We sell photo and video equipment to people who film, take portraits or do make-up at home. We need a ring light on its own folding, height-adjustable stand.

1. Volume is 20,000 a year, at a middle price.
2. The ring is at most 500 mm across, with a clear opening of at least 250 mm for a camera to look through. The light must look even, without visible dots.
3. Brightness and tone adjust, from 3,000 K or warmer to 5,000 K or cooler. Customers compare by power: the light should draw at least 80 W at full output.
4. It runs on our 19 V, 90 W adapter (5.5 x 2.5 mm plug) or on two NP-F camera batteries (face 38.4 x 70.8 mm, contacts 31 mm apart), which the adapter must not charge. Less light on batteries is acceptable. A 5 V, 2 A USB outlet charges a phone.
5. The ring's centre goes from 1.2 m or lower, for a seated person, to 1.7 m or higher, without steps.
6. The head turns all round and tilts at least 75 degrees up and down. It holds any angle with a 1 kg camera on the ring, with at most 2 N m at the knob.
7. Lowered and upright, the feet stand within a 600 mm circle. Raised or tilted, it may take more floor. It must stand on a 5 degree slope with the ring upright, and must not tip on a level floor with the ring laid over and the camera on it.
8. With the head off, the stand folds to 550 mm or less. Lamp and stand weigh at most 3 kg, without adapter and batteries.
9. Head and stand join by the standard 15.9 mm lighting spigot. Accessories need 1/4-20 UNC threads and an ISO 518 cold shoe.
10. It is used indoors at 10 to 35 °C, for hours at full light.

## Design

**What the loads come to**

The worst pose is the ring laid flat with a camera on it. I allow 1.2 kg for the head, its centre 252 mm from the tilt pivot, and put the camera's weight about 150 mm out: 12 N x 0.25 m + 10 N x 0.15 m = 4.5 N m. Two large batteries, 0.6 kg, add 6 N x 0.25 m = 1.5 N m and make it 6 N m, which a joint for 5 would not hold. The tilt joint, spigot and column are designed for 7 N m. Each column clamp must carry about 3 kg.

**Legs that fold upwards**

Legs usually fold down beside the column. Within 550 mm folded, three stacked collars and the spigot then leave about 390 mm for the legs, and the column's foot must clear the floor. The ring's centre would rise to only about 1,500 mm.

So the hub sits at the column's foot and the legs swing up 147 degrees beside the column. Legs of 420 mm and the whole column share the same length, and the stand folds to 458 mm. Three tubes could reach 1,700 mm with about 20 mm more folded length. The fourth takes the centre to 1,910 mm with the legs wide, so the light can stand above a standing person's eyes, at the price of one more collar and lever.

**Two stances**

At 32 degrees from plumb the feet stand in a 537 mm circle, but the tipping line between two feet is only 129 mm from the axis. Laid flat with a camera, the lamp's centre of mass lies about 140 mm out: (1.2 kg x 252 + 1 kg x 150) / 3.3 kg. It would tip. At 50 degrees the line lies 179 mm out. The hub stops the legs at 32 degrees, the slider clamps any wider stance, and a hole in the column appears under the slider at 50.

The floor load spreads the legs and pushes the slider up. At 32 degrees the hub sinks about 12 mm for each millimetre that the slider rises, so 33 N of lamp and camera push with about 400 N on a slippery floor, or 470 N with two large batteries. The slider is a slit clamp on an M5 screw. Its bore is narrowest at the screw's level and drafted both ways from there, so it grips where the screw pulls. The same screw is the front braces' pivot.

**Column**

Four 6063-T6 tubes, 26, 22, 19 and 16 mm, nest with nylon guide shells between them. The top tube is weakest at the 4 mm hole for its guides: even the full 7 N m over about 110 mm³ gives 64 MPa, or about 150 with the hole's notch, against a yield of about 170. The spigot's 12 mm waist, about 170 mm³, sees less.

Each collar, in glass-filled nylon, has two halves parted by a cross slit. One stays clamped on the outer tube; a lever closes the other on the inner tube. The collars are 35 mm apart and the blades reach 26 mm, so neighbouring blades would collide. The middle lever's hub is 7 mm longer, and its 6 mm blade passes the others with 1 mm to spare.

**Holding any angle**

A toothed joint needs little clamping, but 15 degree teeth would move the ring's centre 66 mm a step. I use friction: a fork closes on the lug's tongue through two 1 mm rubber washers. With an assumed friction of 0.6 at 11 mm radius, 7 N m needs about 530 N, or roughly 0.85 N m on an M8 screw plus what bends the fork. The lug's web meets the fork's floor at 90 degrees either way.

The head's socket takes the 15.9 mm spigot. Its lock screw runs in a waist, so half a turn frees the head to pan but not to lift off.

**Getting the light out of 90 W**

There are 120 strings of four LEDs, alternately 2,700 and 5,600 K, each at 56 mA and 12 V: 6.72 A, or 81 W. Dropping 19 V to 12 V in resistors would draw 128 W, more than the adapter gives. Two switching constant-current drivers, one a tone, bring the total to about 85 W. At 48 mA it would be 73 W, 7 W short of the brief. But 85 W and a loaded USB outlet, about 11 W, would overload the adapter, so the controller takes the strings back to 48 mA while a phone charges: 73 + 11 = 84 W in all.

The batteries sit in series and give about 44 W, half the light. The DC socket's switch parts their return when a plug goes in, so the adapter cannot charge them.

The LEDs sit on four quarter-ring boards, which nest on a panel where a full ring would waste its middle. The boards are FR-4 with a copper back. Aluminium-core laminate would run cooler; this is a trade-off to settle by measurement. The diffuser's crown is 26 mm above the boards, and strings of one tone are 19 mm apart at mid-radius. Across the joints between boards that grows to about 29 mm, so a joint may show; the end strings must then move closer to it.

**Head shell**

The housing is a flame-retardant PC-ABS trough with a 2.4 mm wall, vented behind the LEDs and the drivers. Crossed ribs stiffen its lower half against twist, and a tie with two bulkheads leads the foot's moment round the control board. The opal polycarbonate diffuser snaps in with 20 tabs, so it has no screws to cast shadows. Four M4 screws join the lug to the foot; 7 N m over their 25 mm spacing is about 140 N each.

**Processes at 20,000 a year**

- Housing, diffuser, hub, slider, collars, bracket and lug are injection moulded, which asks for draft, even walls and cored bosses. Levers and the two smaller knobs are moulded over their bolts.
- Tubes and steel legs are bought-in tube, sawn and drilled. Braces come from a progressive die, with shallow bends. The spigot is turned.
- Feet and leg sleeves are moulded rubber.
- Fasteners, rivets, threaded inserts, encoder, display, switch and DC socket are bought.

**Order of assembly**

Slider and hub go on the outer tube, then legs, braces and the slider's knob. Each inner tube gets its collar before its guides, which are too wide to pass the collar's upper bore. The tubes are nested, and collars and levers tightened. Bracket and lock knob follow. In the head, contact blocks, lug, switch and socket come first, then control board, wires, LED boards and diffuser. The head joins the bracket last.

**Check against the brief**

1. Volume: the processes suit it. Price: not costed.
2. Met: 450 mm outside, 288 mm clear inside the mounts and the shoe. Evenness: to be tested, above all at the joints between the LED boards.
3. Tone met, 2,700 to 5,600 K. Power missed in part: the light starts at about 85 W, but a cut of 6 % by the drivers' thermistor takes it below 80 W, and that is likely until they have the heat sink under 10. This draw, and the 84 W with a phone charging, are to be measured. While it charges, the light's 73 W misses the 80; 80 + 11 = 91 W needs a larger adapter, a question to the buyer.
4. Met: 5.5 x 2.5 mm plug, 38.8 x 71 mm battery bays with contacts 31 mm apart, and the charging cut-off in the socket. The USB socket and its 5 V, 2 A supply aren't in the model yet: to be designed and tested. Light on batteries, about half: to be tested.
5. Met: 1,081 mm or lower with the column down, 1,910 mm or higher with it up, in either stance, without steps.
6. Travel met: full turn, 90 degrees each way. Holding and knob torque: to be tested, since they rest on assumed friction. The ring's far edge may sag about 17 mm when flat with a camera.
7. Circle met, 537 mm. Slope: to be tested, an estimated 10 degrees lowered; at full height 7 with the legs at the mark, but only 5 at the narrowest stance. Tipping missed: laid over with a camera, it stands only with the legs spread to the mark. This depends on the user. A fourth leg must be added: even at the narrowest stance the line then lies 129 x 1.41 = 182 mm out, against 140 for the centre of mass, or (1.8 kg x 252 + 1 kg x 150) / 3.9 kg = 155 with two large batteries, and the slope at full height becomes 5 x 1.41 = 7 degrees. These sums leave out the column's bend and play at full height, which carry the lamp further out; both must be reckoned in before release. It adds about 0.3 kg and some price, and four feet may rock on an uneven floor. The slider's clamp has still to be worked out for it: with legs 90 degrees apart the knob's 33 mm grip runs into the next leg's braces, and one that passes them, about 20 mm, may not clamp hard enough. Slider and collar grip: to be tested.
8. Met: 458 mm. Mass is estimated at 2.3 kg, or 2.6 with the fourth leg but no heat sink, to be weighed.
9. Met: 15.9 mm spigot in a bore of at least 16.0 mm, and 1/4-20 UNC on the spigot and in two inserts. The shoe's 18.7 x 2.1 mm slot is right as drawn, but ISO 518 allows 2.15 at most: mouldings to be measured.
10. Missed in part: with the USB outlet loaded, a thermistor cuts the current to protect the drivers, by an estimated 5 % at 25 °C and 12 % at 35 °C. The LED boards' temperature is unknown: to be tested. At 85 W the drivers carry 56 / 48 = 1.17 times the current that they do at 73, so a cut is likely there too, even with the outlet free. They need a heat sink, sized by runs at 35 °C: at 85 W, and at 73 W with the outlet loaded.

To the buyer: the fourth leg, the heat sink and the USB socket with its supply aren't in the model below yet, and its release must wait for all three. The fourth leg comes first, because the lamp could fall on someone.

design.py (build123d, millimetres) builds the pieces and their assembly, and ends with product, the parts list, where each made piece names the folder of its shop programs. Its other words: bodies: what moves as one, the first standing still; joins: how the copies of a body hold; joints: a tree, each at 0 in the pose drawn; after: joints that move first; holds_by: the pair that keeps a setting, or hand, or load; stops: copies that meet at the end of a range; loops: pins that close a linkage; cables: drawn only; order: each copy with the way it comes from, and how far; show: about six seconds of the product at work; limbs: a latch, tab or flap that bends as part of its piece; carries: the load of its use; yearly: how many are made in a year; spec: the ratings, loads, sizes and flows of such a product. Part 1 of 2:

FILE: design.py
"""LED ring light, 45 cm, on a reverse-folding telescopic stand."""
from math import asin, atan2, cos, degrees, radians, sin, sqrt, tan

from build123d import *


DRAFT = 0.6
SLOPE = tan(radians(DRAFT))
PLAY = 0.2  # on moulded running fits
TIGHT = 0.08  # on hexagons in their pockets; in use the screw draws each onto the pocket's floor

# Legs and braces
LEG_ANGLES = (-90, 30, 150)
LEG_D, LEG_WALL, LEG_L, LEG_TAIL = 16, 1.2, 420, 6.5
SPLAY = 32  # the narrowest stance; the slider clamps any wider one
WIDE_SPLAY, MARK_D = 50, 2.5  # for a raised or tilted lamp: a mark on the column comes out under the slider
FOOT_H, FOOT_ROUND, FOOT_PLUG = 7, 4, 12
SLEEVE_D, SLEEVE_L, SLEEVE_NUB = 20, 24, 6
SLEEVE_AT = (209, 258, 398)  # from the hinge to each sleeve's nub
SQUEEZE = 0.8  # of rubber on or in a leg
BRACE_AT, BRACE_L, BRACE_W, BRACE_T = 86, 163, 9, 2
CRANK_AT, CRANK_ANGLE, CRANK_R = 8, 10, 3
PIVOT_D, RIVET_D = 5, 4
RIVET_L = {RIVET_D: 23, PIVOT_D: 30}  # semi-tubular, before they are rolled over

# Hub and slider
RING_WALL, LUG_W, WEB = 3.5, 22.5, 3
HUB_R, HUB_UP, HUB_DOWN, HUB_EAR = 37, 9, 12, 3.1
STOP_H, STOP_RAMP = 1.6, 3.5  # the floor's end lies outside the circle that the leg's tail sweeps
SLIDER_R, SLIDER_UP, SLIDER_DOWN, SLIDER_EAR, SLIDER_NOSE = 25, 9, 13, 4.3, 6.5
HUB_PAD = 17  # seats of the cross bolt
SLIT, SLIDER_NUT = 2, -6.4

# Column
TUBES = ((26, 1), (22, 0.7), (19, 0.7), (16, 1))  # diameter, wall
COLUMN_L = 303  # from the legs' hinges to the first collar
INNER_FOOT = 10  # from the legs' hinges to the inner tubes' ends
GUIDE_L, PEG_D, GUIDE_GAP, GUIDE_PLAY = 40, 4, 1, 0.4
COLLAR_H, COLLAR_SEAT, COLLAR_WALL = 35, 17, 3.2
FIX_Z, LEVER_Z, EAR_OUT, EAR_Y, NUT_Y = 8, 27, 7.5, 7, 3.5
LEVER_L, LEVER_W, LEVER_COVER = 26, 6, 0.6
LEVER, LONG_LEVER = (13, 30), (20, 40)  # hub, bolt: the middle blade turns in front of the other two
SPIGOT_D, SPIGOT_L, SPIGOT_TAIL = 15.9, 26, 20  # 5/8 inch lighting spigot
FLANGE_D, FLANGE_H = 19, 4
WAIST_D, WAIST_W, WAIST_Z = 12, 7, 15
STUD_D, STUD_L, STUD_PITCH, RELIEF_D, RELIEF_W = 6.35, 8, 1.27, 4.6, 2  # 1/4-20 UNC
PIN_D, PIN_Z, PIN_ROOM = 3, 4.5, 17

# Tilt bracket, about its pivot
BARREL_R, BARREL_W, FORK_W, TONGUE_W, NECK = 13, 30, 14, 12.2, 19
GRIP_D, GRIP_BORE, GRIP_T, GRIP_HUB = 25.5, 13.5, 1, 14  # friction washers of hard rubber, 90 Shore A, stretched over a hub
SWING_R, BASE_Z = 13.3, 17
SOCKET_D, SOCKET_BORE, SOCKET_Z = 24, 16.2, 52  # bore for the 5/8 inch spigot
LOCK_BOSS, LOCK_NUT = 17.5, 9.5
PLATE_Z, PLATE_T, GATE_STEP = 13.5, 4.5, (2.2, 0.5)
LUG_SCREWS = [(x, y) for x in (-11, 11) for y in (-12.5, 12.5)]
TILT = (-90, 90)
BOLT_SEAT = 11.3
TILT_KNOB = dict(d=45, lobes=8, neck_d=22, neck_h=13.5, grip_h=14)
SLIDER_KNOB = dict(d=33, lobes=6, neck_d=13, neck_h=14, grip_h=13)
LOCK_KNOB = dict(d=23, lobes=6, neck_d=11, neck_h=8, grip_h=8.5)
TILT_NUT, SLIDER_BOLT, LOCK_BOLT = 4, 15, 10.5  # seats in the knobs

# Head: z = 0 at the seam, +z to the front, +y up
RING_R, OPENING_R = 225, 156
MID_R, BAND = (RING_R + OPENING_R) / 2, (RING_R - OPENING_R) / 2
DOME_H, CROWN, DOME_ROUND, DOME_WALL, WALL = 23, 6, 13, 2, 2.4
DEPTH, POD_DEPTH, POD_W, BACK_ROUND = 28, 38, 200, 6
RIM, LIP_H, LIP_T, SEAM = 3, 5, 1.5, 0.5  # the seam's play takes up the shrinkage of both mouldings
TAB_W, TAB_H, TAB_CATCH, OUTER_TABS, INNER_TABS = 12, 2, 0.8, 12, 8  # the diffuser's, in windows of both lips
RIB_T, RIB_Z, BULKHEAD_X, TIE_X, TIE_Y, TIE_Z = 1.4, -14, 63, 38, -209, -8.5
BLOCK_W, BLOCK_DROP, BLOCK_FLOOR = 36, 9, 3
SHOE_W, SHOE_L, SHOE_Y, SHOE_LIP = 25, 22, -147.6, 1.5
SHOE_SLOT, SHOE_GAP, SHOE_T = 18.7, 12.5, 2.1  # ISO 518 accessory shoe: slot 18.6 +0.2 by 2 +0.15, lips 1.5
MOUNT_X, MOUNT_Y, MOUNT_Z, MOUNT_D, MOUNT_ROUND = 39, -140, -8, 14, 2
MOUNTS = [(x, MOUNT_Y, MOUNT_Z) for x in (-MOUNT_X, MOUNT_X)]
INSERT_D, INSERT_L, INSERT_THREAD = 8.5, 9.5, 8  # for 1/4-20 UNC
VENT_L, VENT_W, VENT_PITCH = 44, 3.5, 5
VENTS = [first + VENT_PITCH * k for first, count in ((22.5, 28), (202.5, 7), (307.5, 7)) for k in range(count)]
BAY_W, BAY_L, BAY_BLOCK, BAY_H = 38.8, 71, 17, 10.5  # for NP-F batteries, 38.4 x 70.8
BAY_END = -(BAY_L + BAY_BLOCK) / 2
HOOKS = [(x, y) for x in (-1, 1) for y in (-20, 16)]
HOOK_W, HOOK_L, HOOK_Z = 1.6, 8, 3.5
CATCH_W, CATCH_ROOT, CATCH_TIP, CATCH_H, CATCH_STOP, CATCH_SWING = 12, 8, 58, 2, -9.8, 5
BARB_END, BUTTON_L, BUTTON_H, POST_Y = 42, 12, 6, 40  # the button lies beyond the battery's travel
CONTACT_D, CONTACT_L, CONTACT_TAIL, CONTACT_COLLAR, CONTACT_PITCH, CONTACT_UP = 2.4, 11, 6, (4, 1), 31, 4
CARRIER_W, CARRIER_T, CARRIER_EAR, CARRIER_SCREW = 39.4, 4, 2, 7.5  # the contact block
CARRIERS = [Pos(x, -BAY_L / 2 - WALL, -DEPTH - CONTACT_UP) for x in (-MID_R, MID_R)]
CARRIER_PINS = [Pos(x, -(CARRIER_T + CONTACT_COLLAR[1]) / 2) * Rot(-90, 0, 0) for x in (-CONTACT_PITCH / 2, CONTACT_PITCH / 2)]
CARRIER_SEAT = Pos(0, -CARRIER_SCREW, CONTACT_UP + WALL)

# LED arcs, each about its +x axis
ARC_ANGLES = (0, 90, 180, 270)
ARC_IN, ARC_OUT, ARC_HALF, ARC_T, ARC_Z = 162.5, 218.5, 44.8, 1.6, -7
STRINGS, STRING_PITCH = 30, 2.9
ARC_SCREWS = ((MID_R - 10, -12 * STRING_PITCH), (211, 0), (MID_R - 10, 12 * STRING_PITCH))
ARC_BOSSES = [(r, arc + a) for arc in ARC_ANGLES for r, a in ARC_SCREWS]
ARC_PADS, PAD_ANGLE = {"plus": MID_R, "warm": 216, "cool": 165}, 43.8
BOSS_D, PILOT_D, SCREW_HOLE, WIRE_D, WIRE_Z = 6, 2.3, 3.7, 1.6, -11  # the wide holes let the warm housing grow

# Controls, seen from the back, about the middle of the control board
BOARD_W, BOARD_H, BOARD_T, BOARD_Y, BOARD_GAP = 120, 44, 1.6, -185, 8
PANEL_Z = BOARD_T + BOARD_GAP + WALL
BOARD_SCREWS = [(x, y) for x in (-55, 55) for y in (-17, 17)] + [(7, -10)]  # the fifth takes the push on the USB socket
LCD_AT, DIAL_AT, USB_AT, SWITCH_AT, JACK_AT = (-16, 2), (-44, 2), (7, 2), (77, 9), (-77, 9)
POD_VENTS, POD_VENT_L = [(19 + 7 * k, 2) for k in range(5)], 40  # over the LED drivers
LCD_Z, PAD_HOLE, INLET_HOLE = 4, 2.15, 1.3
WINDOW_W, WINDOW_H, WINDOW_T, WINDOW_LAND = 32, 18, 1, 3
CUSHION_L, CUSHION_W, CUSHION_Y = 26, 4, 7  # under the display's free edge
LCD_PINS = [(2 * k - 9, -10.3) for k in range(10)]
DIAL_PINS = [(-7.5, 2.5), (-7.5, 0), (-7.5, -2.5), (7, 2.5), (7, -2.5)]
DIAL_LUGS = (-5.6, 5.6)
INLET = {"dc plus": (15.5, 15.5), "dc minus": (20.5, 15.5)}  # screw terminal, 5 mm pitch
BOARD_PADS = {"switch in": (-4, 17), "switch out": (24, -18.5),
              "plus": (56.5, -0.5), "warm": (56.5, 6.5), "cool": (56.5, -7.5),
              "cell 1": (-35, 17), "cell 2": (-41, 17), "cell 3": (-47, 17)}

# Worked out
COLUMN_D = TUBES[0][0]
SIN, COS = sin(radians(SPLAY)), cos(radians(SPLAY))
HUB_Z = (LEG_L + FOOT_H - FOOT_ROUND) * COS + (LEG_D / 2 - FOOT_ROUND) * SIN + FOOT_ROUND
KNEE_R, KNEE_Z = HUB_R + BRACE_AT * SIN, HUB_Z - BRACE_AT * COS
BRACE_LEAN = asin((KNEE_R - SLIDER_R) / BRACE_L)
SLIDER_Z = KNEE_Z + BRACE_L * cos(BRACE_LEAN)
WIDE_KNEE = HUB_R + BRACE_AT * sin(radians(WIDE_SPLAY)), HUB_Z - BRACE_AT * cos(radians(WIDE_SPLAY))
MARK_Z = WIDE_KNEE[1] + sqrt(BRACE_L**2 - (WIDE_KNEE[0] - SLIDER_R) ** 2) - SLIDER_DOWN - MARK_D / 2
BRACE_IN, CRANK = LEG_D / 2 + PLAY / 2, (LUG_W - LEG_D) / 2
BRACE_OUT = BRACE_IN + CRANK + BRACE_T
COLLAR_Z = [HUB_Z + COLUMN_L + i * COLLAR_H for i in range(4)]  # the last is the top of the stack
TUBE_Z = [HUB_Z - HUB_DOWN + WEB] + 3 * [HUB_Z + INNER_FOOT]
TUBE_L = [top - foot for top, foot in zip([z + COLLAR_SEAT for z in COLLAR_Z[:3]] + COLLAR_Z[3:], TUBE_Z)]
PIVOT_Z = COLLAR_Z[3] + FLANGE_H + SOCKET_Z
LOCK_Z = WAIST_Z - SOCKET_Z
BLOCK_Y = -RING_R - BLOCK_DROP
PANEL = Pos(0, BOARD_Y, PANEL_Z - POD_DEPTH) * Rot(0, 180, 0)
UP, DOWN = (Align.CENTER, Align.CENTER, Align.MIN), (Align.CENTER, Align.CENTER, Align.MAX)
NUTS = {4: (7, 3.2), 5: (8, 4.7), 8: (13, 6.8)}  # across flats, height
HEADS = {5: 3.5, 8: 5.3}


def polar(r, angle, z=0):
    return Vector(r * cos(radians(angle)), r * sin(radians(angle)), z)


def block(at, w, h, rise, taper=DRAFT, mode=Mode.ADD):
    """A drafted block on a base of w x h; a negative rise goes down, a negative taper widens."""
    less = 2 * abs(rise) * tan(radians(taper))
    return loft([Pos(at) * Face.make_rect(w, h), Pos(at) * Pos(Z=rise) * Face.make_rect(w - less, h - less)], ruled=True, mode=mode)


def hexagon(plane, across, depth, mode=Mode.ADD):
    with BuildSketch(plane) as flats:
        RegularPolygon(across / 2, 6, major_radius=False)
    extrude(flats.sketch, depth, mode=mode)


# ---------------------------------------------------------------- legs

def make_leg():
    with BuildPart() as leg:
        with BuildSketch(Plane.XY.offset(LEG_TAIL)):
            Circle(LEG_D / 2)
            Circle(LEG_D / 2 - LEG_WALL, mode=Mode.SUBTRACT)
        extrude(amount=-LEG_TAIL - LEG_L)
        for z, d in ((0, PIVOT_D), (-BRACE_AT, RIVET_D)):
            with Locations((0, 0, z)):
                Cylinder((d + PLAY) / 2, LEG_D + 2, rotation=(90, 0, 0), mode=Mode.SUBTRACT)
    return leg.part


def make_foot():
    plug = LEG_D / 2 - LEG_WALL + SQUEEZE / 2
    with BuildPart() as foot:
        Cylinder(LEG_D / 2, FOOT_H, align=DOWN)
        fillet(foot.edges().sort_by(Axis.Z)[0], FOOT_ROUND)
        Cylinder(plug, FOOT_PLUG, align=UP)
        chamfer(foot.edges().sort_by(Axis.Z)[-1], 1)
        with Locations((0, 0, FOOT_PLUG)):
            Cone(3.8, 4.2, FOOT_PLUG + 2, align=DOWN, mode=Mode.SUBTRACT)
    return foot.part


def make_sleeve():
    with BuildPart() as sleeve:
        Cone(SLEEVE_D / 2, SLEEVE_D / 2 - 0.3, SLEEVE_L - SLEEVE_NUB, align=UP)
        Cone(SLEEVE_D / 2 - 0.1, SLEEVE_D / 2, SLEEVE_NUB, align=DOWN)
        fillet([sleeve.edges().sort_by(Axis.Z)[k] for k in (0, -1)], 0.6)
        with Locations((SLEEVE_D / 2 - 1.5, 0, 0)):
            Sphere(3)
        Cylinder((LEG_D - SQUEEZE) / 2, 2 * SLEEVE_L, mode=Mode.SUBTRACT)
    return sleeve.part


def make_brace():
    """From the leg's rivet along x to the slider's; cranked along z."""
    run, shift = CRANK / tan(radians(CRANK_ANGLE)), BRACE_T * tan(radians(CRANK_ANGLE / 2))
    under = [(-BRACE_W, 0), (CRANK_AT, 0), (CRANK_AT + run, CRANK), (BRACE_L + BRACE_W, CRANK)]
    with BuildPart() as brace:
        with BuildSketch(Plane.XZ) as side:
            Polygon(*under, *[(x - shift, z + BRACE_T) for x, z in reversed(under)], align=None)
            for corner, radius in enumerate((CRANK_R, CRANK_R + BRACE_T, CRANK_R + BRACE_T, CRANK_R)):
                x, z = under[1 + corner // 2]
                fillet(side.vertices().sort_by_distance((x, z, 0) if corner % 2 else (x - shift, z + BRACE_T, 0))[0], radius)
        extrude(amount=BRACE_W, both=True)
        with BuildSketch():
            SlotCenterPoint((BRACE_L / 2, 0), (0, 0), BRACE_W)
            Circle((RIVET_D + PLAY) / 2, mode=Mode.SUBTRACT)
            with Locations((BRACE_L, 0)):
                Circle((PIVOT_D + PLAY) / 2, mode=Mode.SUBTRACT)
        extrude(amount=CRANK + BRACE_T, mode=Mode.INTERSECT)
    return brace.part


def three_lugs(reach, nose, up, down, ear, web):
    """A ring round the column with a pair of ears for each leg, on a floor whose end runs up through the points of web."""
    r, root, apart = COLUMN_D / 2 + RING_WALL, 9, LUG_W - ear + 0.1
    with BuildPart() as lug:
        for y in (-apart / 2, apart / 2):
            block(((root + reach + nose) / 2, y, -down), reach + nose - root, ear, up + down)
        fillet(lug.edges().filter_by(Axis.Y).group_by(Axis.Z)[-1].group_by(Axis.X)[-1], nose - 3)
        with BuildSketch(Plane.XZ):
            Polygon((root, WEB - down), (root, -down), *web, align=None)
        extrude(amount=apart / 2, both=True)
    with BuildPart() as ring:
        with Locations((0, 0, -down)):
            Cone(r, r - (up + down) * SLOPE, up + down, align=UP)
        with PolarLocations(0, 3, LEG_ANGLES[0]):
            add(lug.part)
    return ring.part


def make_hub(drilled=True):
    stop = [(HUB_R - (LEG_D / 2 + z * SIN) / COS, z) for z in (-HUB_DOWN, STOP_H - HUB_DOWN)]  # the open leg lies on the floor's end
    ramp = (stop[1][0] - STOP_RAMP, WEB - HUB_DOWN)
    with BuildPart() as hub:
        add(three_lugs(HUB_R, 9, HUB_UP, HUB_DOWN, HUB_EAR, [*stop, ramp]))
        block((0, 0, -HUB_DOWN), 9, 2 * HUB_PAD + 0.14, HUB_DOWN + 5)
        with Locations((0, 0, WEB - HUB_DOWN)):
            Cone((COLUMN_D + PLAY) / 2, COLUMN_D / 2 + 2 * PLAY, HUB_UP + HUB_DOWN - WEB, align=UP, mode=Mode.SUBTRACT)
        Cylinder(2.1, 2 * HUB_PAD + 1, rotation=(90, 0, 0), mode=Mode.SUBTRACT)
        if drilled:
            with PolarLocations(HUB_R, 3, LEG_ANGLES[0]):
                Cylinder((PIVOT_D + PLAY) / 2, LUG_W + 2, rotation=(90, 0, 0), mode=Mode.SUBTRACT)
    return hub.part


def slit_relief():
    """A taper where the slider's slit meets the lower bore, on which the mould's halves shut."""
    return Pos(Y=-COLUMN_D / 2) * Cone(2.4, 1.5, SLIDER_DOWN, align=DOWN, mode=Mode.PRIVATE)


def make_slider(drilled=True):
    tip = SLIDER_R + SLIDER_NOSE
    with BuildPart() as slider:
        add(three_lugs(SLIDER_R, SLIDER_NOSE, SLIDER_UP, SLIDER_DOWN, SLIDER_EAR, [(tip, -SLIDER_DOWN), (tip - 0.1, WEB - SLIDER_DOWN)]))
        block((0, -17.6, -SLIDER_DOWN), 16, 9.2, SLIDER_DOWN + SLIDER_UP)  # a cored box stiffens both ears of the clamp
        block((SLIDER_NUT - 0.2, -SLIDER_R, 1 - SLIDER_DOWN), 5, 11.5, SLIDER_DOWN + 4.5)  # behind the trapped nut
        for x in (-5.2, 5.2):
            block((x, -17.3, WEB - SLIDER_DOWN), 3.2, 3, 2 * SLIDER_DOWN, -DRAFT, Mode.SUBTRACT)
        block((SLIDER_NUT - 1.3, -SLIDER_R, -SLIDER_DOWN), 2.6, 7, SLIDER_DOWN / 2, mode=Mode.SUBTRACT)
        hexagon(Plane((SLIDER_NUT, -SLIDER_R, 0), (0, 1, 0), (-1, 0, 0)), NUTS[5][0] - TIGHT, 6, Mode.SUBTRACT)
        with BuildSketch():  # the bore is drafted both ways from the screw's level, so that it grips there
            Circle((COLUMN_D + PLAY) / 2)
        extrude(amount=SLIDER_DOWN, both=True, taper=-DRAFT, mode=Mode.SUBTRACT)
        add(slit_relief(), mode=Mode.SUBTRACT)
        block((0, -tip, -SLIDER_DOWN), SLIT, 2 * tip - 10, WEB + 2 * SLIDER_DOWN, -DRAFT, Mode.SUBTRACT)
        if drilled:
            with PolarLocations(SLIDER_R, 3, LEG_ANGLES[0]):
                Cylinder((PIVOT_D + PLAY) / 2, LUG_W + 2, rotation=(90, 0, 0), mode=Mode.SUBTRACT)
    return slider.part


# ---------------------------------------------------------------- column

def tube_holes(i):
    """Cross holes along y: height above the tube's end, diameter."""
    if i == 0:
        return [(HUB_DOWN - WEB, 4.2), (MARK_Z - TUBE_Z[0], MARK_D)]
    return [(GUIDE_L / 2, PEG_D)] + [(TUBE_L[i] - PIN_Z, PIN_D)] * (i == 3)


def make_tube(i):
    d, wall = TUBES[i]
    with BuildPart() as tube:
        with BuildSketch():
            Circle(d / 2)
            Circle(d / 2 - wall, mode=Mode.SUBTRACT)
        extrude(amount=TUBE_L[i])
        for z, hole in tube_holes(i):
            with Locations((0, 0, z)):
                Cylinder(hole / 2, d + 2, rotation=(90, 0, 0), mode=Mode.SUBTRACT)
    return tube.part


def make_guide(i):
    """Half shell pegged into the end of the next tube and shut in by tube i"""
    (outer, outer_wall), (d, wall) = TUBES[i:i + 2]
    with BuildPart() as guide:
        with BuildSketch(Plane.XY.offset(-GUIDE_L / 2)):
            Circle((outer - GUIDE_PLAY) / 2 - outer_wall)
            Circle(d / 2, mode=Mode.SUBTRACT)
            with Locations((0, GUIDE_GAP)):
                Rectangle(outer, outer, align=(Align.CENTER, Align.MIN), mode=Mode.INTERSECT)
        extrude(amount=GUIDE_L)
        with BuildSketch(Plane.XZ.offset(wall - d / 2)):
            Circle((PEG_D - PLAY) / 2)
        extrude(amount=-wall - 0.2)
    return guide.part


def collar_screws(i):
    """Places of the fixing screw and of the lever, as x and z."""
    return (TUBES[i][0] / 2 + EAR_OUT, FIX_Z), (TUBES[i + 1][0] / 2 + EAR_OUT, LEVER_Z)


def collar_slit(side):
    """The slit above (1) or below (-1) the collar's shoulder."""
    return block((COLUMN_D, 0, COLLAR_SEAT), 2 * COLUMN_D, SLIT, side * COLLAR_H, -DRAFT, Mode.PRIVATE)

def make_collar(i):
    lower, upper = TUBES[i][0] / 2, TUBES[i + 1][0] / 2
    fix, lever = collar_screws(i)
    with BuildPart() as collar:
        with BuildSketch(Plane.XZ) as half:
            with BuildLine():
                belly = ThreePointArc((lower + COLLAR_WALL, 0), (lower + COLLAR_WALL + 0.1, FIX_Z), (upper + COLLAR_WALL, COLLAR_H))
                Polyline(belly @ 1, (0, COLLAR_H), (0, 0), belly @ 0)
            make_face()
            fillet(half.vertices().filter_by_position(Axis.X, 1, 2 * lower), 0.8)
        revolve(axis=Axis.Z)
        for (x, z), height, past in ((fix, 11.5, 5.5), (lever, 13.5, 6.5)):
            with BuildSketch(Plane.XZ):
                with Locations(((x + past) / 2, z)):
                    RectangleRounded(x + past, height, 2)
            extrude(amount=EAR_Y, both=True, taper=1)
        Cylinder(lower + PLAY / 4, COLLAR_SEAT, align=UP, mode=Mode.SUBTRACT)
        Cylinder(upper + PLAY / 2, COLLAR_H, align=UP, mode=Mode.SUBTRACT)
        if i == 2:  # room for the ends of the spigot's pin
            with Locations((0, 0, COLLAR_H)):
                Cylinder(PIN_ROOM / 2, PIN_Z + PIN_D / 2 + 0.5, align=DOWN, mode=Mode.SUBTRACT)
        add([collar_slit(1), collar_slit(-1)], mode=Mode.SUBTRACT)
        with BuildSketch(Plane.XZ):  # the cross slit lets each half close alone
            with Locations((lower + 6, COLLAR_SEAT - SLIT / 2)):
                Rectangle(2 * lower, SLIT)
        extrude(amount=2 * lower, both=True, taper=-DRAFT, mode=Mode.SUBTRACT)
        for (x, z), d in ((fix, 4), (lever, 5)):
            with Locations((x, 0, z)):
                Cylinder(d / 2 + PLAY, 2 * EAR_Y, rotation=(90, 0, 0), mode=Mode.SUBTRACT)
            hexagon(Plane((x, NUT_Y, z), (1, 0, 0), (0, 1, 0)), NUTS[d][0] - TIGHT, lower, Mode.SUBTRACT)
        with Locations(Plane.XZ.offset(NUT_Y) * Pos(*fix)):
            Cone(3.6, 3.8, lower, align=UP, mode=Mode.SUBTRACT)
        with Locations(Plane.XZ.offset(EAR_Y) * Pos(*lever)):
            Cone(5.7, 5.9, lower, align=UP, mode=Mode.SUBTRACT)
    return collar.part


def make_lever(hub, bolt):
    side = [(-12, 2.5), (0, 7.5), (13, 2.3), (LEVER_L, 2.1)]
    with BuildPart() as lever:
        Cone(5.3, 5.5, hub, align=UP)
        with BuildSketch(Plane.XY.offset(hub)) as drop:
            Polygon(*[(x, -y) for x, y in side], *reversed(side), align=None)
            for k, radius in ((1, 9), (2, 9)):
                fillet(drop.vertices().filter_by_position(Axis.X, side[k][0] - 0.1, side[k][0] + 0.1), radius)
            fillet(drop.vertices().group_by(Axis.X)[0] + drop.vertices().group_by(Axis.X)[-1], 1.8)
        extrude(amount=LEVER_W, taper=1)
        fillet(lever.faces().sort_by(Axis.Z)[-1].edges(), 1.2)
        add(lever_bolt(hub, bolt), mode=Mode.SUBTRACT)
    return lever.part


def lever_bolt(hub, bolt):
    return Pos(Z=hub + LEVER_COVER) * make_bolt(5, bolt)

def make_spigot():
    tail, top = (TUBES[3][0] - PLAY) / 2 - TUBES[3][1], FLANGE_H + SPIGOT_L
    low, high = (FLANGE_H + WAIST_Z + s * WAIST_W / 2 for s in (-1, 1))
    with BuildPart() as spigot:
        with BuildSketch(Plane.XZ) as half:
            Polygon((0, -SPIGOT_TAIL), (tail, -SPIGOT_TAIL), (tail, 0), (FLANGE_D / 2, 0), (FLANGE_D / 2, FLANGE_H),
                    (SPIGOT_D / 2, FLANGE_H), (SPIGOT_D / 2, low), (WAIST_D / 2, low), (WAIST_D / 2, high), (SPIGOT_D / 2, high),
                    (SPIGOT_D / 2, top), (RELIEF_D / 2, top), (RELIEF_D / 2, top + RELIEF_W), (STUD_D / 2, top + RELIEF_W),
                    (STUD_D / 2, top + STUD_L), (0, top + STUD_L), align=None)
            corners = ((tail, -SPIGOT_TAIL, 0), (SPIGOT_D / 2, top, 0), (STUD_D / 2, top + STUD_L, 0))
            chamfer([half.vertices().sort_by_distance(c)[0] for c in corners], 1)
        revolve(axis=Axis.Z)
        with Locations((0, 0, -PIN_Z)):
            Cylinder(PIN_D / 2, FLANGE_D, rotation=(90, 0, 0), mode=Mode.SUBTRACT)
    return spigot.part


# ---------------------------------------------------------------- tilt bracket and knobs

def make_bracket():
    cheek = (BARREL_W - FORK_W) / 2
    with BuildPart() as bracket:
        with BuildSketch(Plane.YZ):
            Circle(BARREL_R)
            Rectangle(NECK, BASE_Z, align=(Align.CENTER, Align.MAX))
        extrude(amount=BARREL_W / 2, both=True, taper=DRAFT)
        block((0, 0, -SWING_R), FORK_W, 3 * BARREL_R, 3 * BARREL_R, -DRAFT, Mode.SUBTRACT)
        with Locations((0, 0, -SOCKET_Z)):
            Cone(SOCKET_D / 2 + 0.2, SOCKET_D / 2 - 0.2, SOCKET_Z - BASE_Z + 0.5, align=UP)
        fillet(bracket.edges().sort_by(Axis.Z)[0], 1.5)
        with Locations(Pos(0, 0, LOCK_Z) * Rot(0, -90, 0)):
            Cone(7.3, 7, LOCK_BOSS, align=UP)
            Cylinder(2.5, LOCK_NUT, align=UP, mode=Mode.SUBTRACT)
            with Locations((0, 0, LOCK_NUT)):
                add(make_nut(5), mode=Mode.SUBTRACT)
                Cylinder(2.5 + PLAY, LOCK_BOSS, align=UP, mode=Mode.SUBTRACT)
        with Locations((0, 0, -SOCKET_Z)):
            Cone(SOCKET_BORE / 2 + 0.2, SOCKET_BORE / 2 - 0.1, SPIGOT_L + STUD_L + 0.6, align=UP, mode=Mode.SUBTRACT)
        Cylinder(4 + PLAY / 2, BARREL_W, rotation=(0, 90, 0), mode=Mode.SUBTRACT)
        hexagon(Plane.YZ.offset(-BOLT_SEAT), NUTS[8][0] - TIGHT, -cheek, Mode.SUBTRACT)
        for side in (-1, 1):  # both cheeks are cored
            with BuildSketch(Plane.YZ.offset(side * BARREL_W / 2)):
                Circle(BARREL_R - 2)
                Rectangle(NECK - 5, BASE_Z - 2.4, align=(Align.CENTER, Align.MAX))
                Circle(BARREL_R - 4, mode=Mode.SUBTRACT)
            extrude(amount=-side * cheek / 2, taper=1, mode=Mode.SUBTRACT)
    return bracket.part


def gate_steps():
    """Either end of the lug's plate clears the gate's scar on the housing's foot."""
    width, depth = GATE_STEP
    return [block((0, side * POD_DEPTH / 2, PLATE_Z + PLATE_T - depth), BARREL_W, 2 * width, 2 * depth, -DRAFT, Mode.PRIVATE) for side in (-1, 1)]


def make_hinge_lug():
    with BuildPart() as lug:
        with BuildSketch(Plane.YZ):
            Circle(BARREL_R)
            Rectangle(NECK - 3, PLATE_Z + 1, align=(Align.CENTER, Align.MIN))
        extrude(amount=TONGUE_W / 2, both=True, taper=DRAFT)
        with BuildSketch(Plane.YZ):
            with Locations((0, PLATE_Z)):
                Rectangle(POD_DEPTH, PLATE_T + 1, align=(Align.CENTER, Align.MIN))
        extrude(amount=BARREL_W / 2, both=True, taper=DRAFT)
        split(bisect_by=Plane.XY.offset(PLATE_Z + PLATE_T), keep=Keep.BOTTOM)
        add(gate_steps(), mode=Mode.SUBTRACT)
        Box(4.5, 2 * SWING_R, PLATE_Z, align=UP)  # a web whose edges stop the tilt on the fork's floor
        for side in (-1, 1):  # cored; each friction washer lies on the rim, round the hub
            with BuildSketch(Plane.YZ.offset(side * TONGUE_W / 2)):
                Circle(BARREL_R - 4)
                Rectangle(NECK - 9, PLATE_Z - 0.5, align=(Align.CENTER, Align.MIN))
                Circle(GRIP_HUB / 2, mode=Mode.SUBTRACT)
            extrude(amount=-side * (TONGUE_W / 2 - 1.5), taper=1, mode=Mode.SUBTRACT)
        Cylinder(GRIP_HUB / 2, TONGUE_W + 1.4 * GRIP_T, rotation=(0, 90, 0))
        Cylinder(4 + PLAY / 2, BARREL_W, rotation=(0, 90, 0), mode=Mode.SUBTRACT)
        with Locations(*[(x, y, PLATE_Z) for x, y in LUG_SCREWS]):
            Cylinder(2 + PLAY, PLATE_T, align=UP, mode=Mode.SUBTRACT)
    return lug.part


def make_friction_washer():
    with BuildPart() as washer:
        with BuildSketch():
            Circle(GRIP_D / 2)
            Circle(GRIP_BORE / 2, mode=Mode.SUBTRACT)
        extrude(amount=GRIP_T)
    return washer.part


def star_knob(d, lobes, neck_d, neck_h, grip_h):
    """Its shoulder lies on z = 0; the grip is hollow underneath."""
    flute, neck, shoulder = 0.9 * d / lobes, neck_d / 2, neck_h + 0.8 * grip_h
    rim = d / 2 - 0.45 * flute - 2.2
    with BuildPart() as knob:
        with BuildSketch(Plane.XZ) as half:
            Polygon((0, 0), (neck - 0.4, 0), (neck, neck_h), (neck + 0.3, shoulder - 2.2), (rim - 0.2, shoulder - 2.2), (rim, neck_h),
                    (d / 2, neck_h), (d / 2 - 0.3, shoulder), (neck, neck_h + grip_h), (0, neck_h + grip_h), align=None)
            fillet(half.vertices().sort_by(Axis.X)[-2], 0.05 * d)
        revolve(axis=Axis.Z)
        with Locations((0, 0, neck_h)):
            with PolarLocations(d / 2 + 0.55 * flute, lobes, 180 / lobes):
                Cone(flute, flute + 0.3, grip_h, align=UP, mode=Mode.SUBTRACT)
    return knob.part


def make_tilt_knob():
    with BuildPart() as knob:
        add(star_knob(**TILT_KNOB))
        Cylinder(4 + PLAY, TILT_NUT, align=UP, mode=Mode.SUBTRACT)
        hexagon(Plane.XY.offset(TILT_NUT), NUTS[8][0] - TIGHT, NUTS[8][1], Mode.SUBTRACT)
        with Locations((0, 0, TILT_NUT + NUTS[8][1])):
            Cone(7.6, 8.2, TILT_KNOB["d"] / 2, align=UP, mode=Mode.SUBTRACT)
    return knob.part


def make_slider_knob():
    with BuildPart() as knob:
        add(star_knob(**SLIDER_KNOB))
        with Locations((0, 0, SLIDER_BOLT)):
            add(make_bolt(5, 50), mode=Mode.SUBTRACT)
        with Locations((0, 0, SLIDER_BOLT + HEADS[5] + 2)):
            Cone(3.6, 4, SLIDER_KNOB["grip_h"], align=UP, mode=Mode.SUBTRACT)
    return knob.part


def make_lock_knob():
    with BuildPart() as knob:
        add(star_knob(**LOCK_KNOB))
        with Locations((0, 0, LOCK_BOLT)):
            add(make_bolt(5, 25), mode=Mode.SUBTRACT)
    return knob.part


# ---------------------------------------------------------------- head

def both_rims(profile):
    """A ring on each rim, from a profile given as (inward from the rim, z)."""
    with BuildSketch(Plane.XZ) as rims:
        Polygon(*[(RING_R - u, z) for u, z in profile], align=None)
        Polygon(*[(OPENING_R + u, z) for u, z in reversed(profile)], align=None)
    return revolve(rims.sketch, Axis.Z, mode=Mode.PRIVATE)


def trough(inset, back, slope, corner):
    """The ring behind the seam with its pod, from inset inside the rims to back inside the back."""
    rings = []
    for depth, half in ((DEPTH - back, BAND - inset), (POD_DEPTH - back, BAND - inset - 0.3)):
        with BuildPart() as ring:
            with BuildSketch(Plane.XZ) as section:
                with Locations((MID_R, 0)):
                    Trapezoid(2 * half, depth, 90 - slope, rotation=180, align=(Align.CENTER, Align.MIN))
                fillet(section.vertices().group_by(Axis.Y)[0], corner)
            revolve(axis=Axis.Z)
        rings.append(ring.part)
    with BuildPart() as whole:
        with BuildSketch(Plane.XZ):
            with Locations((0, 1 - DEPTH + back)):
                Trapezoid(POD_W - 1.2 * back, POD_DEPTH, 60, rotation=180, align=(Align.CENTER, Align.MIN))
            Rectangle(POD_W - 1.2 * back, DEPTH - 1 - back, align=(Align.CENTER, Align.MAX))
        extrude(amount=RING_R + 1)
        add(rings[1], mode=Mode.INTERSECT)
        add(rings[0])
    return whole.part


def tab_places():
    """On both rims, with +x pointing out of the band."""
    return [Rot(Z=(k + 0.5) * 360 / count) * Pos(r, 0) * Rot(Z=turn)
            for r, count, turn in ((RING_R, OUTER_TABS, 0), (OPENING_R, INNER_TABS, 180)) for k in range(count)]


def tab_windows():
    """A window in the lip for each tab, over a shallow flute down the wall by which the mould reaches it."""
    window = block((-0.25, 0, TAB_H + PLAY), 2 * LIP_T, TAB_W + PLAY, -POD_DEPTH - LIP_H, -DRAFT, Mode.PRIVATE)
    return [at * window for at in tab_places()]


def rib_lines():
    """Middle, length and top of each rib. Crosses keep the lower half of the open trough from twisting, and a tie with
    two bulkheads leads the foot's moment round the control board."""
    inner, outer, spread = OPENING_R + 2, RING_R - 2, 45 - ARC_SCREWS[-1][1]
    ribs = [((-TIE_X, TIE_Y), (TIE_X, TIE_Y), TIE_Z)]
    for side in (-1, 1):
        ribs += [((side * x, TIE_Y + RIB_T / 4), (side * x, -RING_R), TIE_Z) for x in (BLOCK_W / 2 - 1, TIE_X)]
        ribs += [((side * TIE_X, TIE_Y), (side * BULKHEAD_X, -sqrt(RING_R**2 - BULKHEAD_X**2)), TIE_Z)]
        ribs += [((side * BULKHEAD_X, 20 - OPENING_R), (side * BULKHEAD_X, -RING_R), RIB_Z)]
    for r, a in ARC_BOSSES:
        if r < MID_R and polar(r, a).Y < 0:
            ribs += [(polar(inner, a - turn), polar(outer, a + turn), RIB_Z) for turn in (-spread, spread)]
        else:
            ribs += [(polar(inner if r < MID_R else r, a), polar(outer, a), RIB_Z)]
    runs = [(Vector(start), Vector(end) - Vector(start), top) for start, end, top in ribs]
    return [(Plane(start + run / 2, run, (0, 0, 1)).location, run.length, top) for start, run, top in runs]


def vents():
    """Slots in the back, with a bar wherever a rib crosses."""
    with BuildSketch() as slots:
        with Locations(*[Rot(Z=a) * Pos(MID_R, 0) for a in VENTS]):
            SlotOverall(VENT_L, VENT_W)
        for at, length, _ in rib_lines():
            with Locations(at):
                Rectangle(length, 2 * RIB_T, mode=Mode.SUBTRACT)
        with Locations(*[polar(r, a) for r, a in ARC_BOSSES]):
            Circle(BOSS_D - 1, mode=Mode.SUBTRACT)
    return [slot for slot in slots.faces() if slot.area > 3 * VENT_W**2]


def pod_vents():
    """Slots in the pod, on its inner face."""
    with BuildSketch(Plane(PANEL).offset(PANEL_Z - WALL)) as slots:
        with Locations(*POD_VENTS):
            SlotOverall(POD_VENT_L, VENT_W, rotation=90)
    return slots.sketch


def housing_hollow():
    """The room inside the housing, round its ribs and bosses."""
    backing = block((-LIP_T, 0, 0), 2 * (WALL + 0.3), TAB_W + 2 * WALL, -POD_DEPTH, -DRAFT, Mode.PRIVATE)
    with BuildPart() as hollow:
        add(trough(RIM, WALL, 1, BACK_ROUND - WALL))
        for x in (-MID_R, MID_R):  # room for the contact block; a post on each catch ends its travel on the arc
            block((x, BAY_END, WALL - DEPTH), CARRIER_W + 3 * PLAY, BAY_BLOCK - 2 * WALL + PLAY, -BAY_H)
            block((x, POST_Y, CATCH_STOP), CATCH_W - 2, RIB_T, -DEPTH - CATCH_STOP, -DRAFT, Mode.SUBTRACT)
            block((x, CATCH_TIP - BUTTON_L / 2, WALL - DEPTH), CATCH_W - 2 * WALL, BUTTON_L - 2 * WALL, -BUTTON_H)
        for x, y, z in MOUNTS:  # the wall is cored behind each mount's boss
            behind = Rot(Z=degrees(asin(x / OPENING_R))) * Pos(0, -OPENING_R - LIP_T - RIM)
            add(behind * block((0, 0, 0), MOUNT_D - WALL, 2 * RIM - PLAY, z - INSERT_D / 2, mode=Mode.PRIVATE))
        add([at * block((0, 0, top), length, RIB_T, -POD_DEPTH - top, -DRAFT, Mode.PRIVATE) for at, length, top in rib_lines()], mode=Mode.SUBTRACT)
        add([at * backing for at in tab_places()], mode=Mode.SUBTRACT)
        with Locations(*[polar(r, a, ARC_Z) for r, a in ARC_BOSSES]):
            Cone(BOSS_D / 2 + 0.3, BOSS_D / 2, POD_DEPTH + ARC_Z, align=DOWN, mode=Mode.SUBTRACT)
            Cylinder(PILOT_D / 2, DEPTH - WALL + ARC_Z - 1, align=DOWN)
        with Locations(*[at * CARRIER_SEAT for at in CARRIERS]):
            Cone(BOSS_D / 2 + 0.15, BOSS_D / 2, BAY_H, align=DOWN, mode=Mode.SUBTRACT)
            Cylinder(PILOT_D / 2, BAY_H - 1, align=DOWN)
        with Locations(*[PANEL * Pos(x, y, BOARD_T) for x, y in BOARD_SCREWS]):
            Cone(BOSS_D / 2, BOSS_D / 2 + 0.1, BOARD_GAP, align=UP, mode=Mode.SUBTRACT)
            Cylinder(PILOT_D / 2, BOARD_GAP + 0.6, align=UP)
    return hollow.part


def battery_bay():
    """Rails with hooks, a hood over the contact block, and the barb and button of a catch, on the housing's back."""
    with BuildPart() as bay:
        block((0, BAY_END, 1 - DEPTH), CARRIER_W + 3 * PLAY + 2 * WALL, BAY_BLOCK, -BAY_H - 1)
        for side in (-1, 1):
            block((side * (BAY_W / 2 + 1), -6, -DEPTH), 2, BAY_L - 8, -HOOK_Z - 2)
        for side, y in HOOKS:
            block((side * (BAY_W - HOOK_W + 0.4) / 2, y, -DEPTH - HOOK_Z), HOOK_W + 0.4, HOOK_L, -2)
        with BuildSketch(Plane.YZ):
            Polygon((BAY_L / 2, -DEPTH), (BAY_L / 2, -DEPTH - CATCH_H), (BARB_END - 3, -DEPTH - CATCH_H), (BARB_END, -DEPTH), align=None)
        extrude(amount=CATCH_W / 2, both=True)
        button = block((0, CATCH_TIP - BUTTON_L / 2, -DEPTH), CATCH_W, BUTTON_L, -BUTTON_H, 2, Mode.PRIVATE)
        add(button.fillet(1.5, button.faces().sort_by(Axis.Z)[0].edges()))
    return bay.part


def bay_windows():
    """The room under each battery hook, and the slots that the pins pass through, open to the inside."""
    slot, floor = CONTACT_D + 3 * PLAY, WALL - DEPTH
    with BuildPart() as windows:
        for x in (-MID_R, MID_R):
            for side, y in HOOKS:
                block((x + side * (BAY_W / 2 - HOOK_W + 0.1), y, -DEPTH - HOOK_Z), 2 * HOOK_W, HOOK_L + 0.4, HOOK_Z + WALL, -DRAFT)
        for pin in [(at * place).position for at in CARRIERS for place in CARRIER_PINS]:
            block((pin.X, pin.Y + CONTACT_L / 2 + 1, pin.Z - slot / 2), slot, CONTACT_L - 1, floor - pin.Z + slot / 2, -DRAFT)
    return windows.part


def mount_boss():
    """Round a threaded insert, from its mouth down to the ring."""
    with BuildPart() as boss:
        with BuildSketch(Plane.XZ):
            Circle(MOUNT_D / 2 - 0.1)
            Trapezoid(MOUNT_D, -MOUNT_Z, 90 - DRAFT, rotation=180, align=(Align.CENTER, Align.MAX))
        extrude(amount=OPENING_R + MOUNT_Y)
        mouth = boss.faces().sort_by(Axis.Y)[-1].edges()
        fillet(mouth - mouth.sort_by(Axis.Z)[-1:], MOUNT_ROUND)
    return boss.part

def make_housing():
    jack_hole = Circle(6.1) & Rectangle(13, 11.2)  # its flats keep the socket from turning
    with BuildPart() as housing:
        # Foot block, with channels from behind that keep the lug's square nuts from turning
        with BuildSketch(Plane.XZ.offset(-BLOCK_Y)):
            Trapezoid(BLOCK_W, POD_DEPTH, 90 - DRAFT, rotation=180, align=(Align.CENTER, Align.MIN))
        extrude(amount=-BLOCK_DROP - 7)
        for x in (LUG_SCREWS[0][0], 0, LUG_SCREWS[-1][0]):
            block((x, BLOCK_Y + BLOCK_FLOOR + 8, -2), NUTS[4][0] + PLAY, 16, -POD_DEPTH, -DRAFT, Mode.SUBTRACT)
        with Locations(*[Pos(x, BLOCK_Y, y - POD_DEPTH / 2) * Rot(-90, 0, 0) for x, y in LUG_SCREWS]):
            Cylinder(2 + PLAY, BLOCK_FLOOR + 1, align=UP, mode=Mode.SUBTRACT)
        # Cold shoe, open to the rear
        block((0, SHOE_Y + SHOE_T + SHOE_LIP - 7.5, 0), SHOE_W, 15, -SHOE_L)
        with Locations((0, SHOE_Y + SHOE_T / 2, -WALL)):  # a seat, without draft
            Box(SHOE_SLOT, SHOE_T, SHOE_L, align=DOWN, mode=Mode.SUBTRACT)
        block((0, SHOE_Y + 5.5, 0), SHOE_GAP, 10, -SHOE_L, -DRAFT, Mode.SUBTRACT)
        block((0, SHOE_Y - WALL - 5, -WALL), SHOE_W - 2 * WALL, 10, -SHOE_L, -DRAFT, Mode.SUBTRACT)
        with Locations(*MOUNTS):
            add(mount_boss())
        # Trough, with a lip on each rim that leads the diffuser's tabs in
        add(trough(0, 0, 2.5, BACK_ROUND))
        add(both_rims([(0, 0), (0.1, LIP_H), (0.6, LIP_H), (LIP_T - 0.04, TAB_H + 1), (LIP_T, 0)]))
        with Locations((-MID_R, 0), (MID_R, 0)):
            add(battery_bay())
        with Locations(PANEL * Pos(*USB_AT, PANEL_Z)):  # guard round the USB socket
            Box(11.6, 19, 3, align=UP)
        add(housing_hollow(), mode=Mode.SUBTRACT)
        add([bay_windows(), *tab_windows()], mode=Mode.SUBTRACT)
        with BuildSketch(Plane.XY.offset(-DEPTH)):  # vents, and a slot round each catch
            add(vents())
            with Locations((-MID_R, CATCH_ROOT), (MID_R, CATCH_ROOT)):
                Rectangle(CATCH_W + 3, CATCH_TIP - CATCH_ROOT + 1.5, align=(Align.CENTER, Align.MIN))
                Rectangle(CATCH_W, CATCH_TIP - CATCH_ROOT, align=(Align.CENTER, Align.MIN), mode=Mode.SUBTRACT)
        extrude(amount=WALL, mode=Mode.SUBTRACT)
        with BuildSketch(Plane(PANEL).offset(PANEL_Z - WALL)):  # openings for the controls
            for at, w, h in ((LCD_AT, WINDOW_W - 2 * WINDOW_LAND, WINDOW_H - 2 * WINDOW_LAND), (USB_AT, 7.6, 15), (SWITCH_AT, 19.4, 13)):
                with Locations(at):
                    Rectangle(w, h)
            with Locations(JACK_AT):
                add(jack_hole)
            with Locations(DIAL_AT):
                Circle(3.6)
        extrude(amount=WALL + 3, mode=Mode.SUBTRACT)
        extrude(pod_vents(), WALL, mode=Mode.SUBTRACT)
        with Locations(*[Pos(at) * Rot(90, 0, 0) for at in MOUNTS]):
            Cylinder(INSERT_D / 2, 2 * INSERT_L, mode=Mode.SUBTRACT)
        with BuildSketch(Plane(PANEL).offset(PANEL_Z)):  # seat of the display's window
            with Locations(LCD_AT):
                RectangleRounded(WINDOW_W + 2 * PLAY, WINDOW_H + 2 * PLAY, 1)
        extrude(amount=-WINDOW_T, mode=Mode.SUBTRACT)
    return housing.part


def dome(inset):
    """The diffuser's section, so far inside its skin."""
    half, top = BAND - LIP_T - SEAM - inset, DOME_H - inset
    with BuildSketch() as section:
        with BuildLine():
            crown = ThreePointArc((0.4 - half, top - CROWN), (0, top), (half - 0.4, top - CROWN))
            Polyline(crown @ 1, (half, 0), (-half, 0), crown @ 0)
        make_face()
        fillet(section.vertices().group_by(Axis.Y)[-1], DOME_ROUND - inset)
    return section.sketch


def make_diffuser():
    with BuildPart() as diffuser:
        with BuildSketch(Plane.XZ):
            with Locations((MID_R, 0)):
                add(dome(0))
                add(dome(DOME_WALL), mode=Mode.SUBTRACT)
        revolve(axis=Axis.Z)
        reach = TAB_CATCH + SEAM + DOME_WALL / 2
        with Locations(*tab_places()):  # square tabs that catch in the windows of the housing's lips
            add(block((TAB_CATCH - LIP_T - reach / 2, 0, 0), reach, TAB_W, TAB_H, mode=Mode.PRIVATE))
    return diffuser.part


def make_led_arc():
    with BuildPart() as arc:
        with BuildSketch():
            Circle(ARC_OUT)
            Circle(ARC_IN, mode=Mode.SUBTRACT)
            Polygon((0, 0), polar(2 * ARC_OUT, -ARC_HALF), polar(2 * ARC_OUT, ARC_HALF), align=None, mode=Mode.INTERSECT)
            with Locations(*[polar(r, a) for r, a in ARC_SCREWS]):
                Circle(SCREW_HOLE / 2, mode=Mode.SUBTRACT)
            with Locations(*[polar(r, side * PAD_ANGLE) for r in ARC_PADS.values() for side in (-1, 1)]):
                Circle(WIRE_D / 2, mode=Mode.SUBTRACT)
        extrude(amount=ARC_T)
    return arc.part

def make_control_board():
    with BuildPart() as board:
        with BuildSketch():
            Rectangle(BOARD_W, BOARD_H)
            with Locations(*BOARD_SCREWS):
                Circle(SCREW_HOLE / 2, mode=Mode.SUBTRACT)
            with Locations(*BOARD_PADS.values()):
                Circle(PAD_HOLE / 2, mode=Mode.SUBTRACT)
            with Locations(*INLET.values()):
                Circle(INLET_HOLE / 2, mode=Mode.SUBTRACT)
            for at, pins in ((LCD_AT, LCD_PINS), (DIAL_AT, DIAL_PINS)):
                with Locations(*[Vector(at) + pin for pin in pins]):
                    Circle(0.5, mode=Mode.SUBTRACT)
            with Locations(*[Vector(DIAL_AT) + (0, y) for y in DIAL_LUGS]):
                SlotOverall(2.8, 1.5, mode=Mode.SUBTRACT)
        extrude(amount=BOARD_T)
    return board.part


def make_battery_pin():
    """Its collar anchors it both ways in the contact block"""
    with BuildPart() as pin:
        Cylinder(CONTACT_D / 2, CONTACT_TAIL, align=DOWN)
        Cylinder(CONTACT_D / 2, CONTACT_L, align=UP)
        chamfer([pin.edges().sort_by(Axis.Z)[k] for k in (0, -1)], 0.4)
        Cylinder(CONTACT_COLLAR[0] / 2, CONTACT_COLLAR[1], align=UP)
    return pin.part


def make_contact_block():
    """Moulded round two pins and wired on the bench; the hood's wall takes the battery's pull and a boss its push"""
    seat, low = CARRIER_SEAT.position.Z, BAY_H - CONTACT_UP - WALL - 2 * PLAY
    with BuildPart() as carrier:
        with BuildSketch(Plane.XZ):
            with Locations((0, -low)):
                RectangleRounded(CARRIER_W, low + seat + CARRIER_EAR, 1, align=(Align.CENTER, Align.MIN))
        extrude(amount=CARRIER_T, taper=DRAFT)
        with BuildSketch(Plane.XZ):  # a forked ear for the screw
            with Locations((0, seat + CARRIER_EAR / 2)):
                Rectangle(2 * BOSS_D, CARRIER_EAR + 2 * CARRIER_SCREW * SLOPE)
        extrude(amount=CARRIER_SCREW + 4, taper=DRAFT)
        with BuildSketch(Plane.XY.offset(seat - 1)):
            SlotCenterPoint((0, -CARRIER_SCREW - 3), (0, -CARRIER_SCREW), 3.1)
        extrude(amount=2 * CARRIER_EAR, mode=Mode.SUBTRACT)
        add([at * make_battery_pin() for at in CARRIER_PINS], mode=Mode.SUBTRACT)
    return carrier.part


def make_window():
    """Stuck into the panel over the display"""
    with BuildPart() as window:
        with BuildSketch():
            RectangleRounded(WINDOW_W, WINDOW_H, 1)
        extrude(amount=WINDOW_T)
    return window.part


def make_cushion():
    """Self-adhesive; it sets the display's height for soldering and carries its free edge"""
    with BuildPart() as cushion:
        Box(CUSHION_L, CUSHION_W, LCD_Z, align=UP)
    return cushion.part


# ---------------------------------------------------------------- bought parts
# At their catalogue sizes, without threads, knurls, the spring pin's slot or their insides

def make_bolt(d, length):
    with BuildPart() as bolt:
        hexagon(Plane.XY, NUTS[d][0], HEADS[d])
        Cylinder(d / 2, length, align=DOWN)
    return bolt.part


def make_nut(d, lock=0):
    across, height = NUTS[d]
    with BuildPart() as nut:
        hexagon(Plane.XY, across, height)
        if lock:
            Cylinder(0.45 * across, height + lock, align=UP)
        Cylinder(d / 2, height + lock, align=UP, mode=Mode.SUBTRACT)
    return nut.part


def make_square_nut():
    across, height = NUTS[4]
    with BuildPart() as nut:
        Box(across, across, height, align=UP)
        Cylinder(2, height, align=UP, mode=Mode.SUBTRACT)
    return nut.part


def make_screw(d, length, head_d, head_h, rounding, socket=0):
    """With a hexagon socket, or else a cross recess."""
    with BuildPart() as screw:
        Cylinder(head_d / 2, head_h, align=UP)
        fillet(screw.edges().sort_by(Axis.Z)[-1], rounding)
        Cylinder(d / 2, length, align=DOWN)
        if socket:
            hexagon(Plane.XY.offset(head_h), socket, -0.6 * head_h, Mode.SUBTRACT)
        else:
            with Locations(Pos(Z=head_h), Pos(Z=head_h) * Rot(Z=90)):
                Box(0.5 * head_d, 0.12 * head_d, head_h, mode=Mode.SUBTRACT)
    return screw.part


def make_rivet(d, grip):
    """Semi-tubular, as set: its hollow tip is rolled over, and leaves the joint its end play."""
    end, roll = -grip - PLAY, 0.2 * d
    with BuildPart() as rivet:
        with BuildSketch(Plane.XZ):
            with BuildLine():
                head = SagittaArc((0, 0.3 * d), (0.875 * d, 0.075 * d), 0.03 * d)
                tail = SagittaArc((0.75 * d, end), (0.35 * d, end), roll)
                Polyline(head @ 1, (0.875 * d, 0), (d / 2, 0), (d / 2, end), tail @ 0)
                Polyline(tail @ 1, (0.35 * d, end + roll), (0, end + 2 * roll), head @ 0)
            make_face()
        revolve(axis=Axis.Z)
    return rivet.part


def make_bush(d, bore, length, align=UP, bevel=0):
    """Washer or spring pin."""
    with BuildPart() as bush:
        Cylinder(d / 2, length, align=align)
        if bevel:
            chamfer(bush.edges().filter_by(GeomType.CIRCLE), bevel)
        Cylinder(bore / 2, length, align=align, mode=Mode.SUBTRACT)
    return bush.part


def make_insert():
    with BuildPart() as insert:
        Cylinder(INSERT_D / 2, INSERT_L, align=DOWN)
        Cylinder(STUD_D / 2, INSERT_THREAD, align=DOWN, mode=Mode.SUBTRACT)
    return insert.part


def make_display():
    with BuildPart() as lcd:
        with Locations((0, 0, LCD_Z)):
            Box(30, 18, 2.8, align=UP)
        with Locations(*[(x, y, LCD_Z + 1.3) for x, y in LCD_PINS]):
            Cylinder(0.45, 8.3, align=DOWN)
            Box(0.9, 2, 1.3, align=(Align.CENTER, Align.MIN, Align.MAX))
    return lcd.part


def make_encoder():
    with BuildPart() as body:
        Box(13.2, 12, 6.5, align=UP)
        Cylinder(3.5, 13.5, align=UP)
        with Locations(*[(x, y, 1.5) for x, y in DIAL_PINS]):
            Cylinder(0.45, 5, align=DOWN)
            Box(3, 0.9, 0.4)
        with Locations(*[(0, y, 2) for y in DIAL_LUGS]):
            Box(2.1, 0.6, 5, align=DOWN)
        with Locations((0, 0, 3.5)):
            Cylinder(2.55, 10, align=UP, mode=Mode.SUBTRACT)
    return body.part


def make_encoder_shaft():
    with BuildPart() as shaft:
        with Locations((0, 0, 4.1)):
            Cylinder(2.5, 10, align=UP)
        with Locations((0, 0, 26.5)):
            Cylinder(3, 12.4, align=DOWN)
            with Locations((0, 4.5)):
                Box(6, 6, 10, align=DOWN, mode=Mode.SUBTRACT)
    return shaft.part


def make_dial():
    with BuildPart() as dial:
        with BuildSketch():
            Circle(10)
            with PolarLocations(10.25, 20):
                Circle(1.2, mode=Mode.SUBTRACT)
        extrude(amount=16)
        Cylinder(8, 2.5, align=UP, mode=Mode.SUBTRACT)
        with BuildSketch():  # for a 6 mm shaft with a flat
            Circle(3)
            with Locations((0, 4.5)):
                Rectangle(6, 6, mode=Mode.SUBTRACT)
        extrude(amount=13, mode=Mode.SUBTRACT)
    return dial.part


def make_switch():
    with BuildPart() as switch:
        Box(21, 15, 2, align=UP)
        Box(18.9, 12.7, 12.5, align=DOWN)
        with BuildSketch(Plane.XZ):  # snap wedges
            Polygon((9.4, -WALL), (9.4, -8), (10.15, -WALL), align=None)
            mirror(about=Plane.YZ)
        extrude(amount=2.9, both=True)
        Box(16.9, 11.3, 9.2, mode=Mode.SUBTRACT)
        with Locations((0, 0, 1)):
            Cylinder(0.65, 12.2, rotation=(90, 0, 0), mode=Mode.SUBTRACT)
        with Locations((0, 0, -12.5), (7, 0, -12.5)):
            Box(0.8, 4.8, 7.5, align=DOWN)
    return switch.part


def make_rocker():
    with BuildPart() as rocker:
        with BuildSketch(Plane.XZ):
            Circle(8.3)
            Polygon((0, 1.3), (-8.3, 2.8), (-8.3, -2), (8.3, -2), (8.3, 2.8), align=None, mode=Mode.INTERSECT)
        extrude(amount=5.5, both=True)
        Cylinder(0.6, 12.1, rotation=(90, 0, 0))
    return rocker.part


def make_dc_socket():
    with BuildPart() as socket:
        Cylinder(6, 14, align=DOWN)
        Box(12, 11, 14, align=DOWN, mode=Mode.INTERSECT)
        Cylinder(6.9, 2, align=UP)
        with Locations((0, 0, 2)):
            Cylinder(3.15, 10, align=DOWN, mode=Mode.SUBTRACT)  # for a 5.5 x 2.5 plug
        Cylinder(1.22, 9, align=DOWN)
        with Locations((0, 0, -14), (0, -4, -14), (0, 4, -14)):  # centre pin, sleeve, switch
            Box(2.2, 0.4, 4.5, align=DOWN)
    return socket.part


def make_dc_nut():
    with BuildPart() as nut:
        hexagon(Plane.XY, 14, -4.3)
        Cylinder(6, 4.3, align=DOWN, mode=Mode.SUBTRACT)
    return nut.part


# ---------------------------------------------------------------- places

TO_RIGHT, TO_LEFT, TO_FRONT, TO_BACK = Rot(0, 90, 0) * Rot(Z=90), Rot(0, -90, 0), Rot(90, 0, 0), Rot(-90, 0, 0)
HIPS = [Rot(Z=a) * Pos(HUB_R, 0, HUB_Z) for a in LEG_ANGLES]
LEGS = [hip * Rot(0, -SPLAY, 0) for hip in HIPS]
KNEES = [Rot(Z=a) * Pos(KNEE_R, 0, KNEE_Z) * Rot(0, -90 - degrees(BRACE_LEAN), 0) for a in LEG_ANGLES]
HEAD_SIDES = (TO_FRONT, TO_FRONT, TO_BACK)  # of each leg's bolt
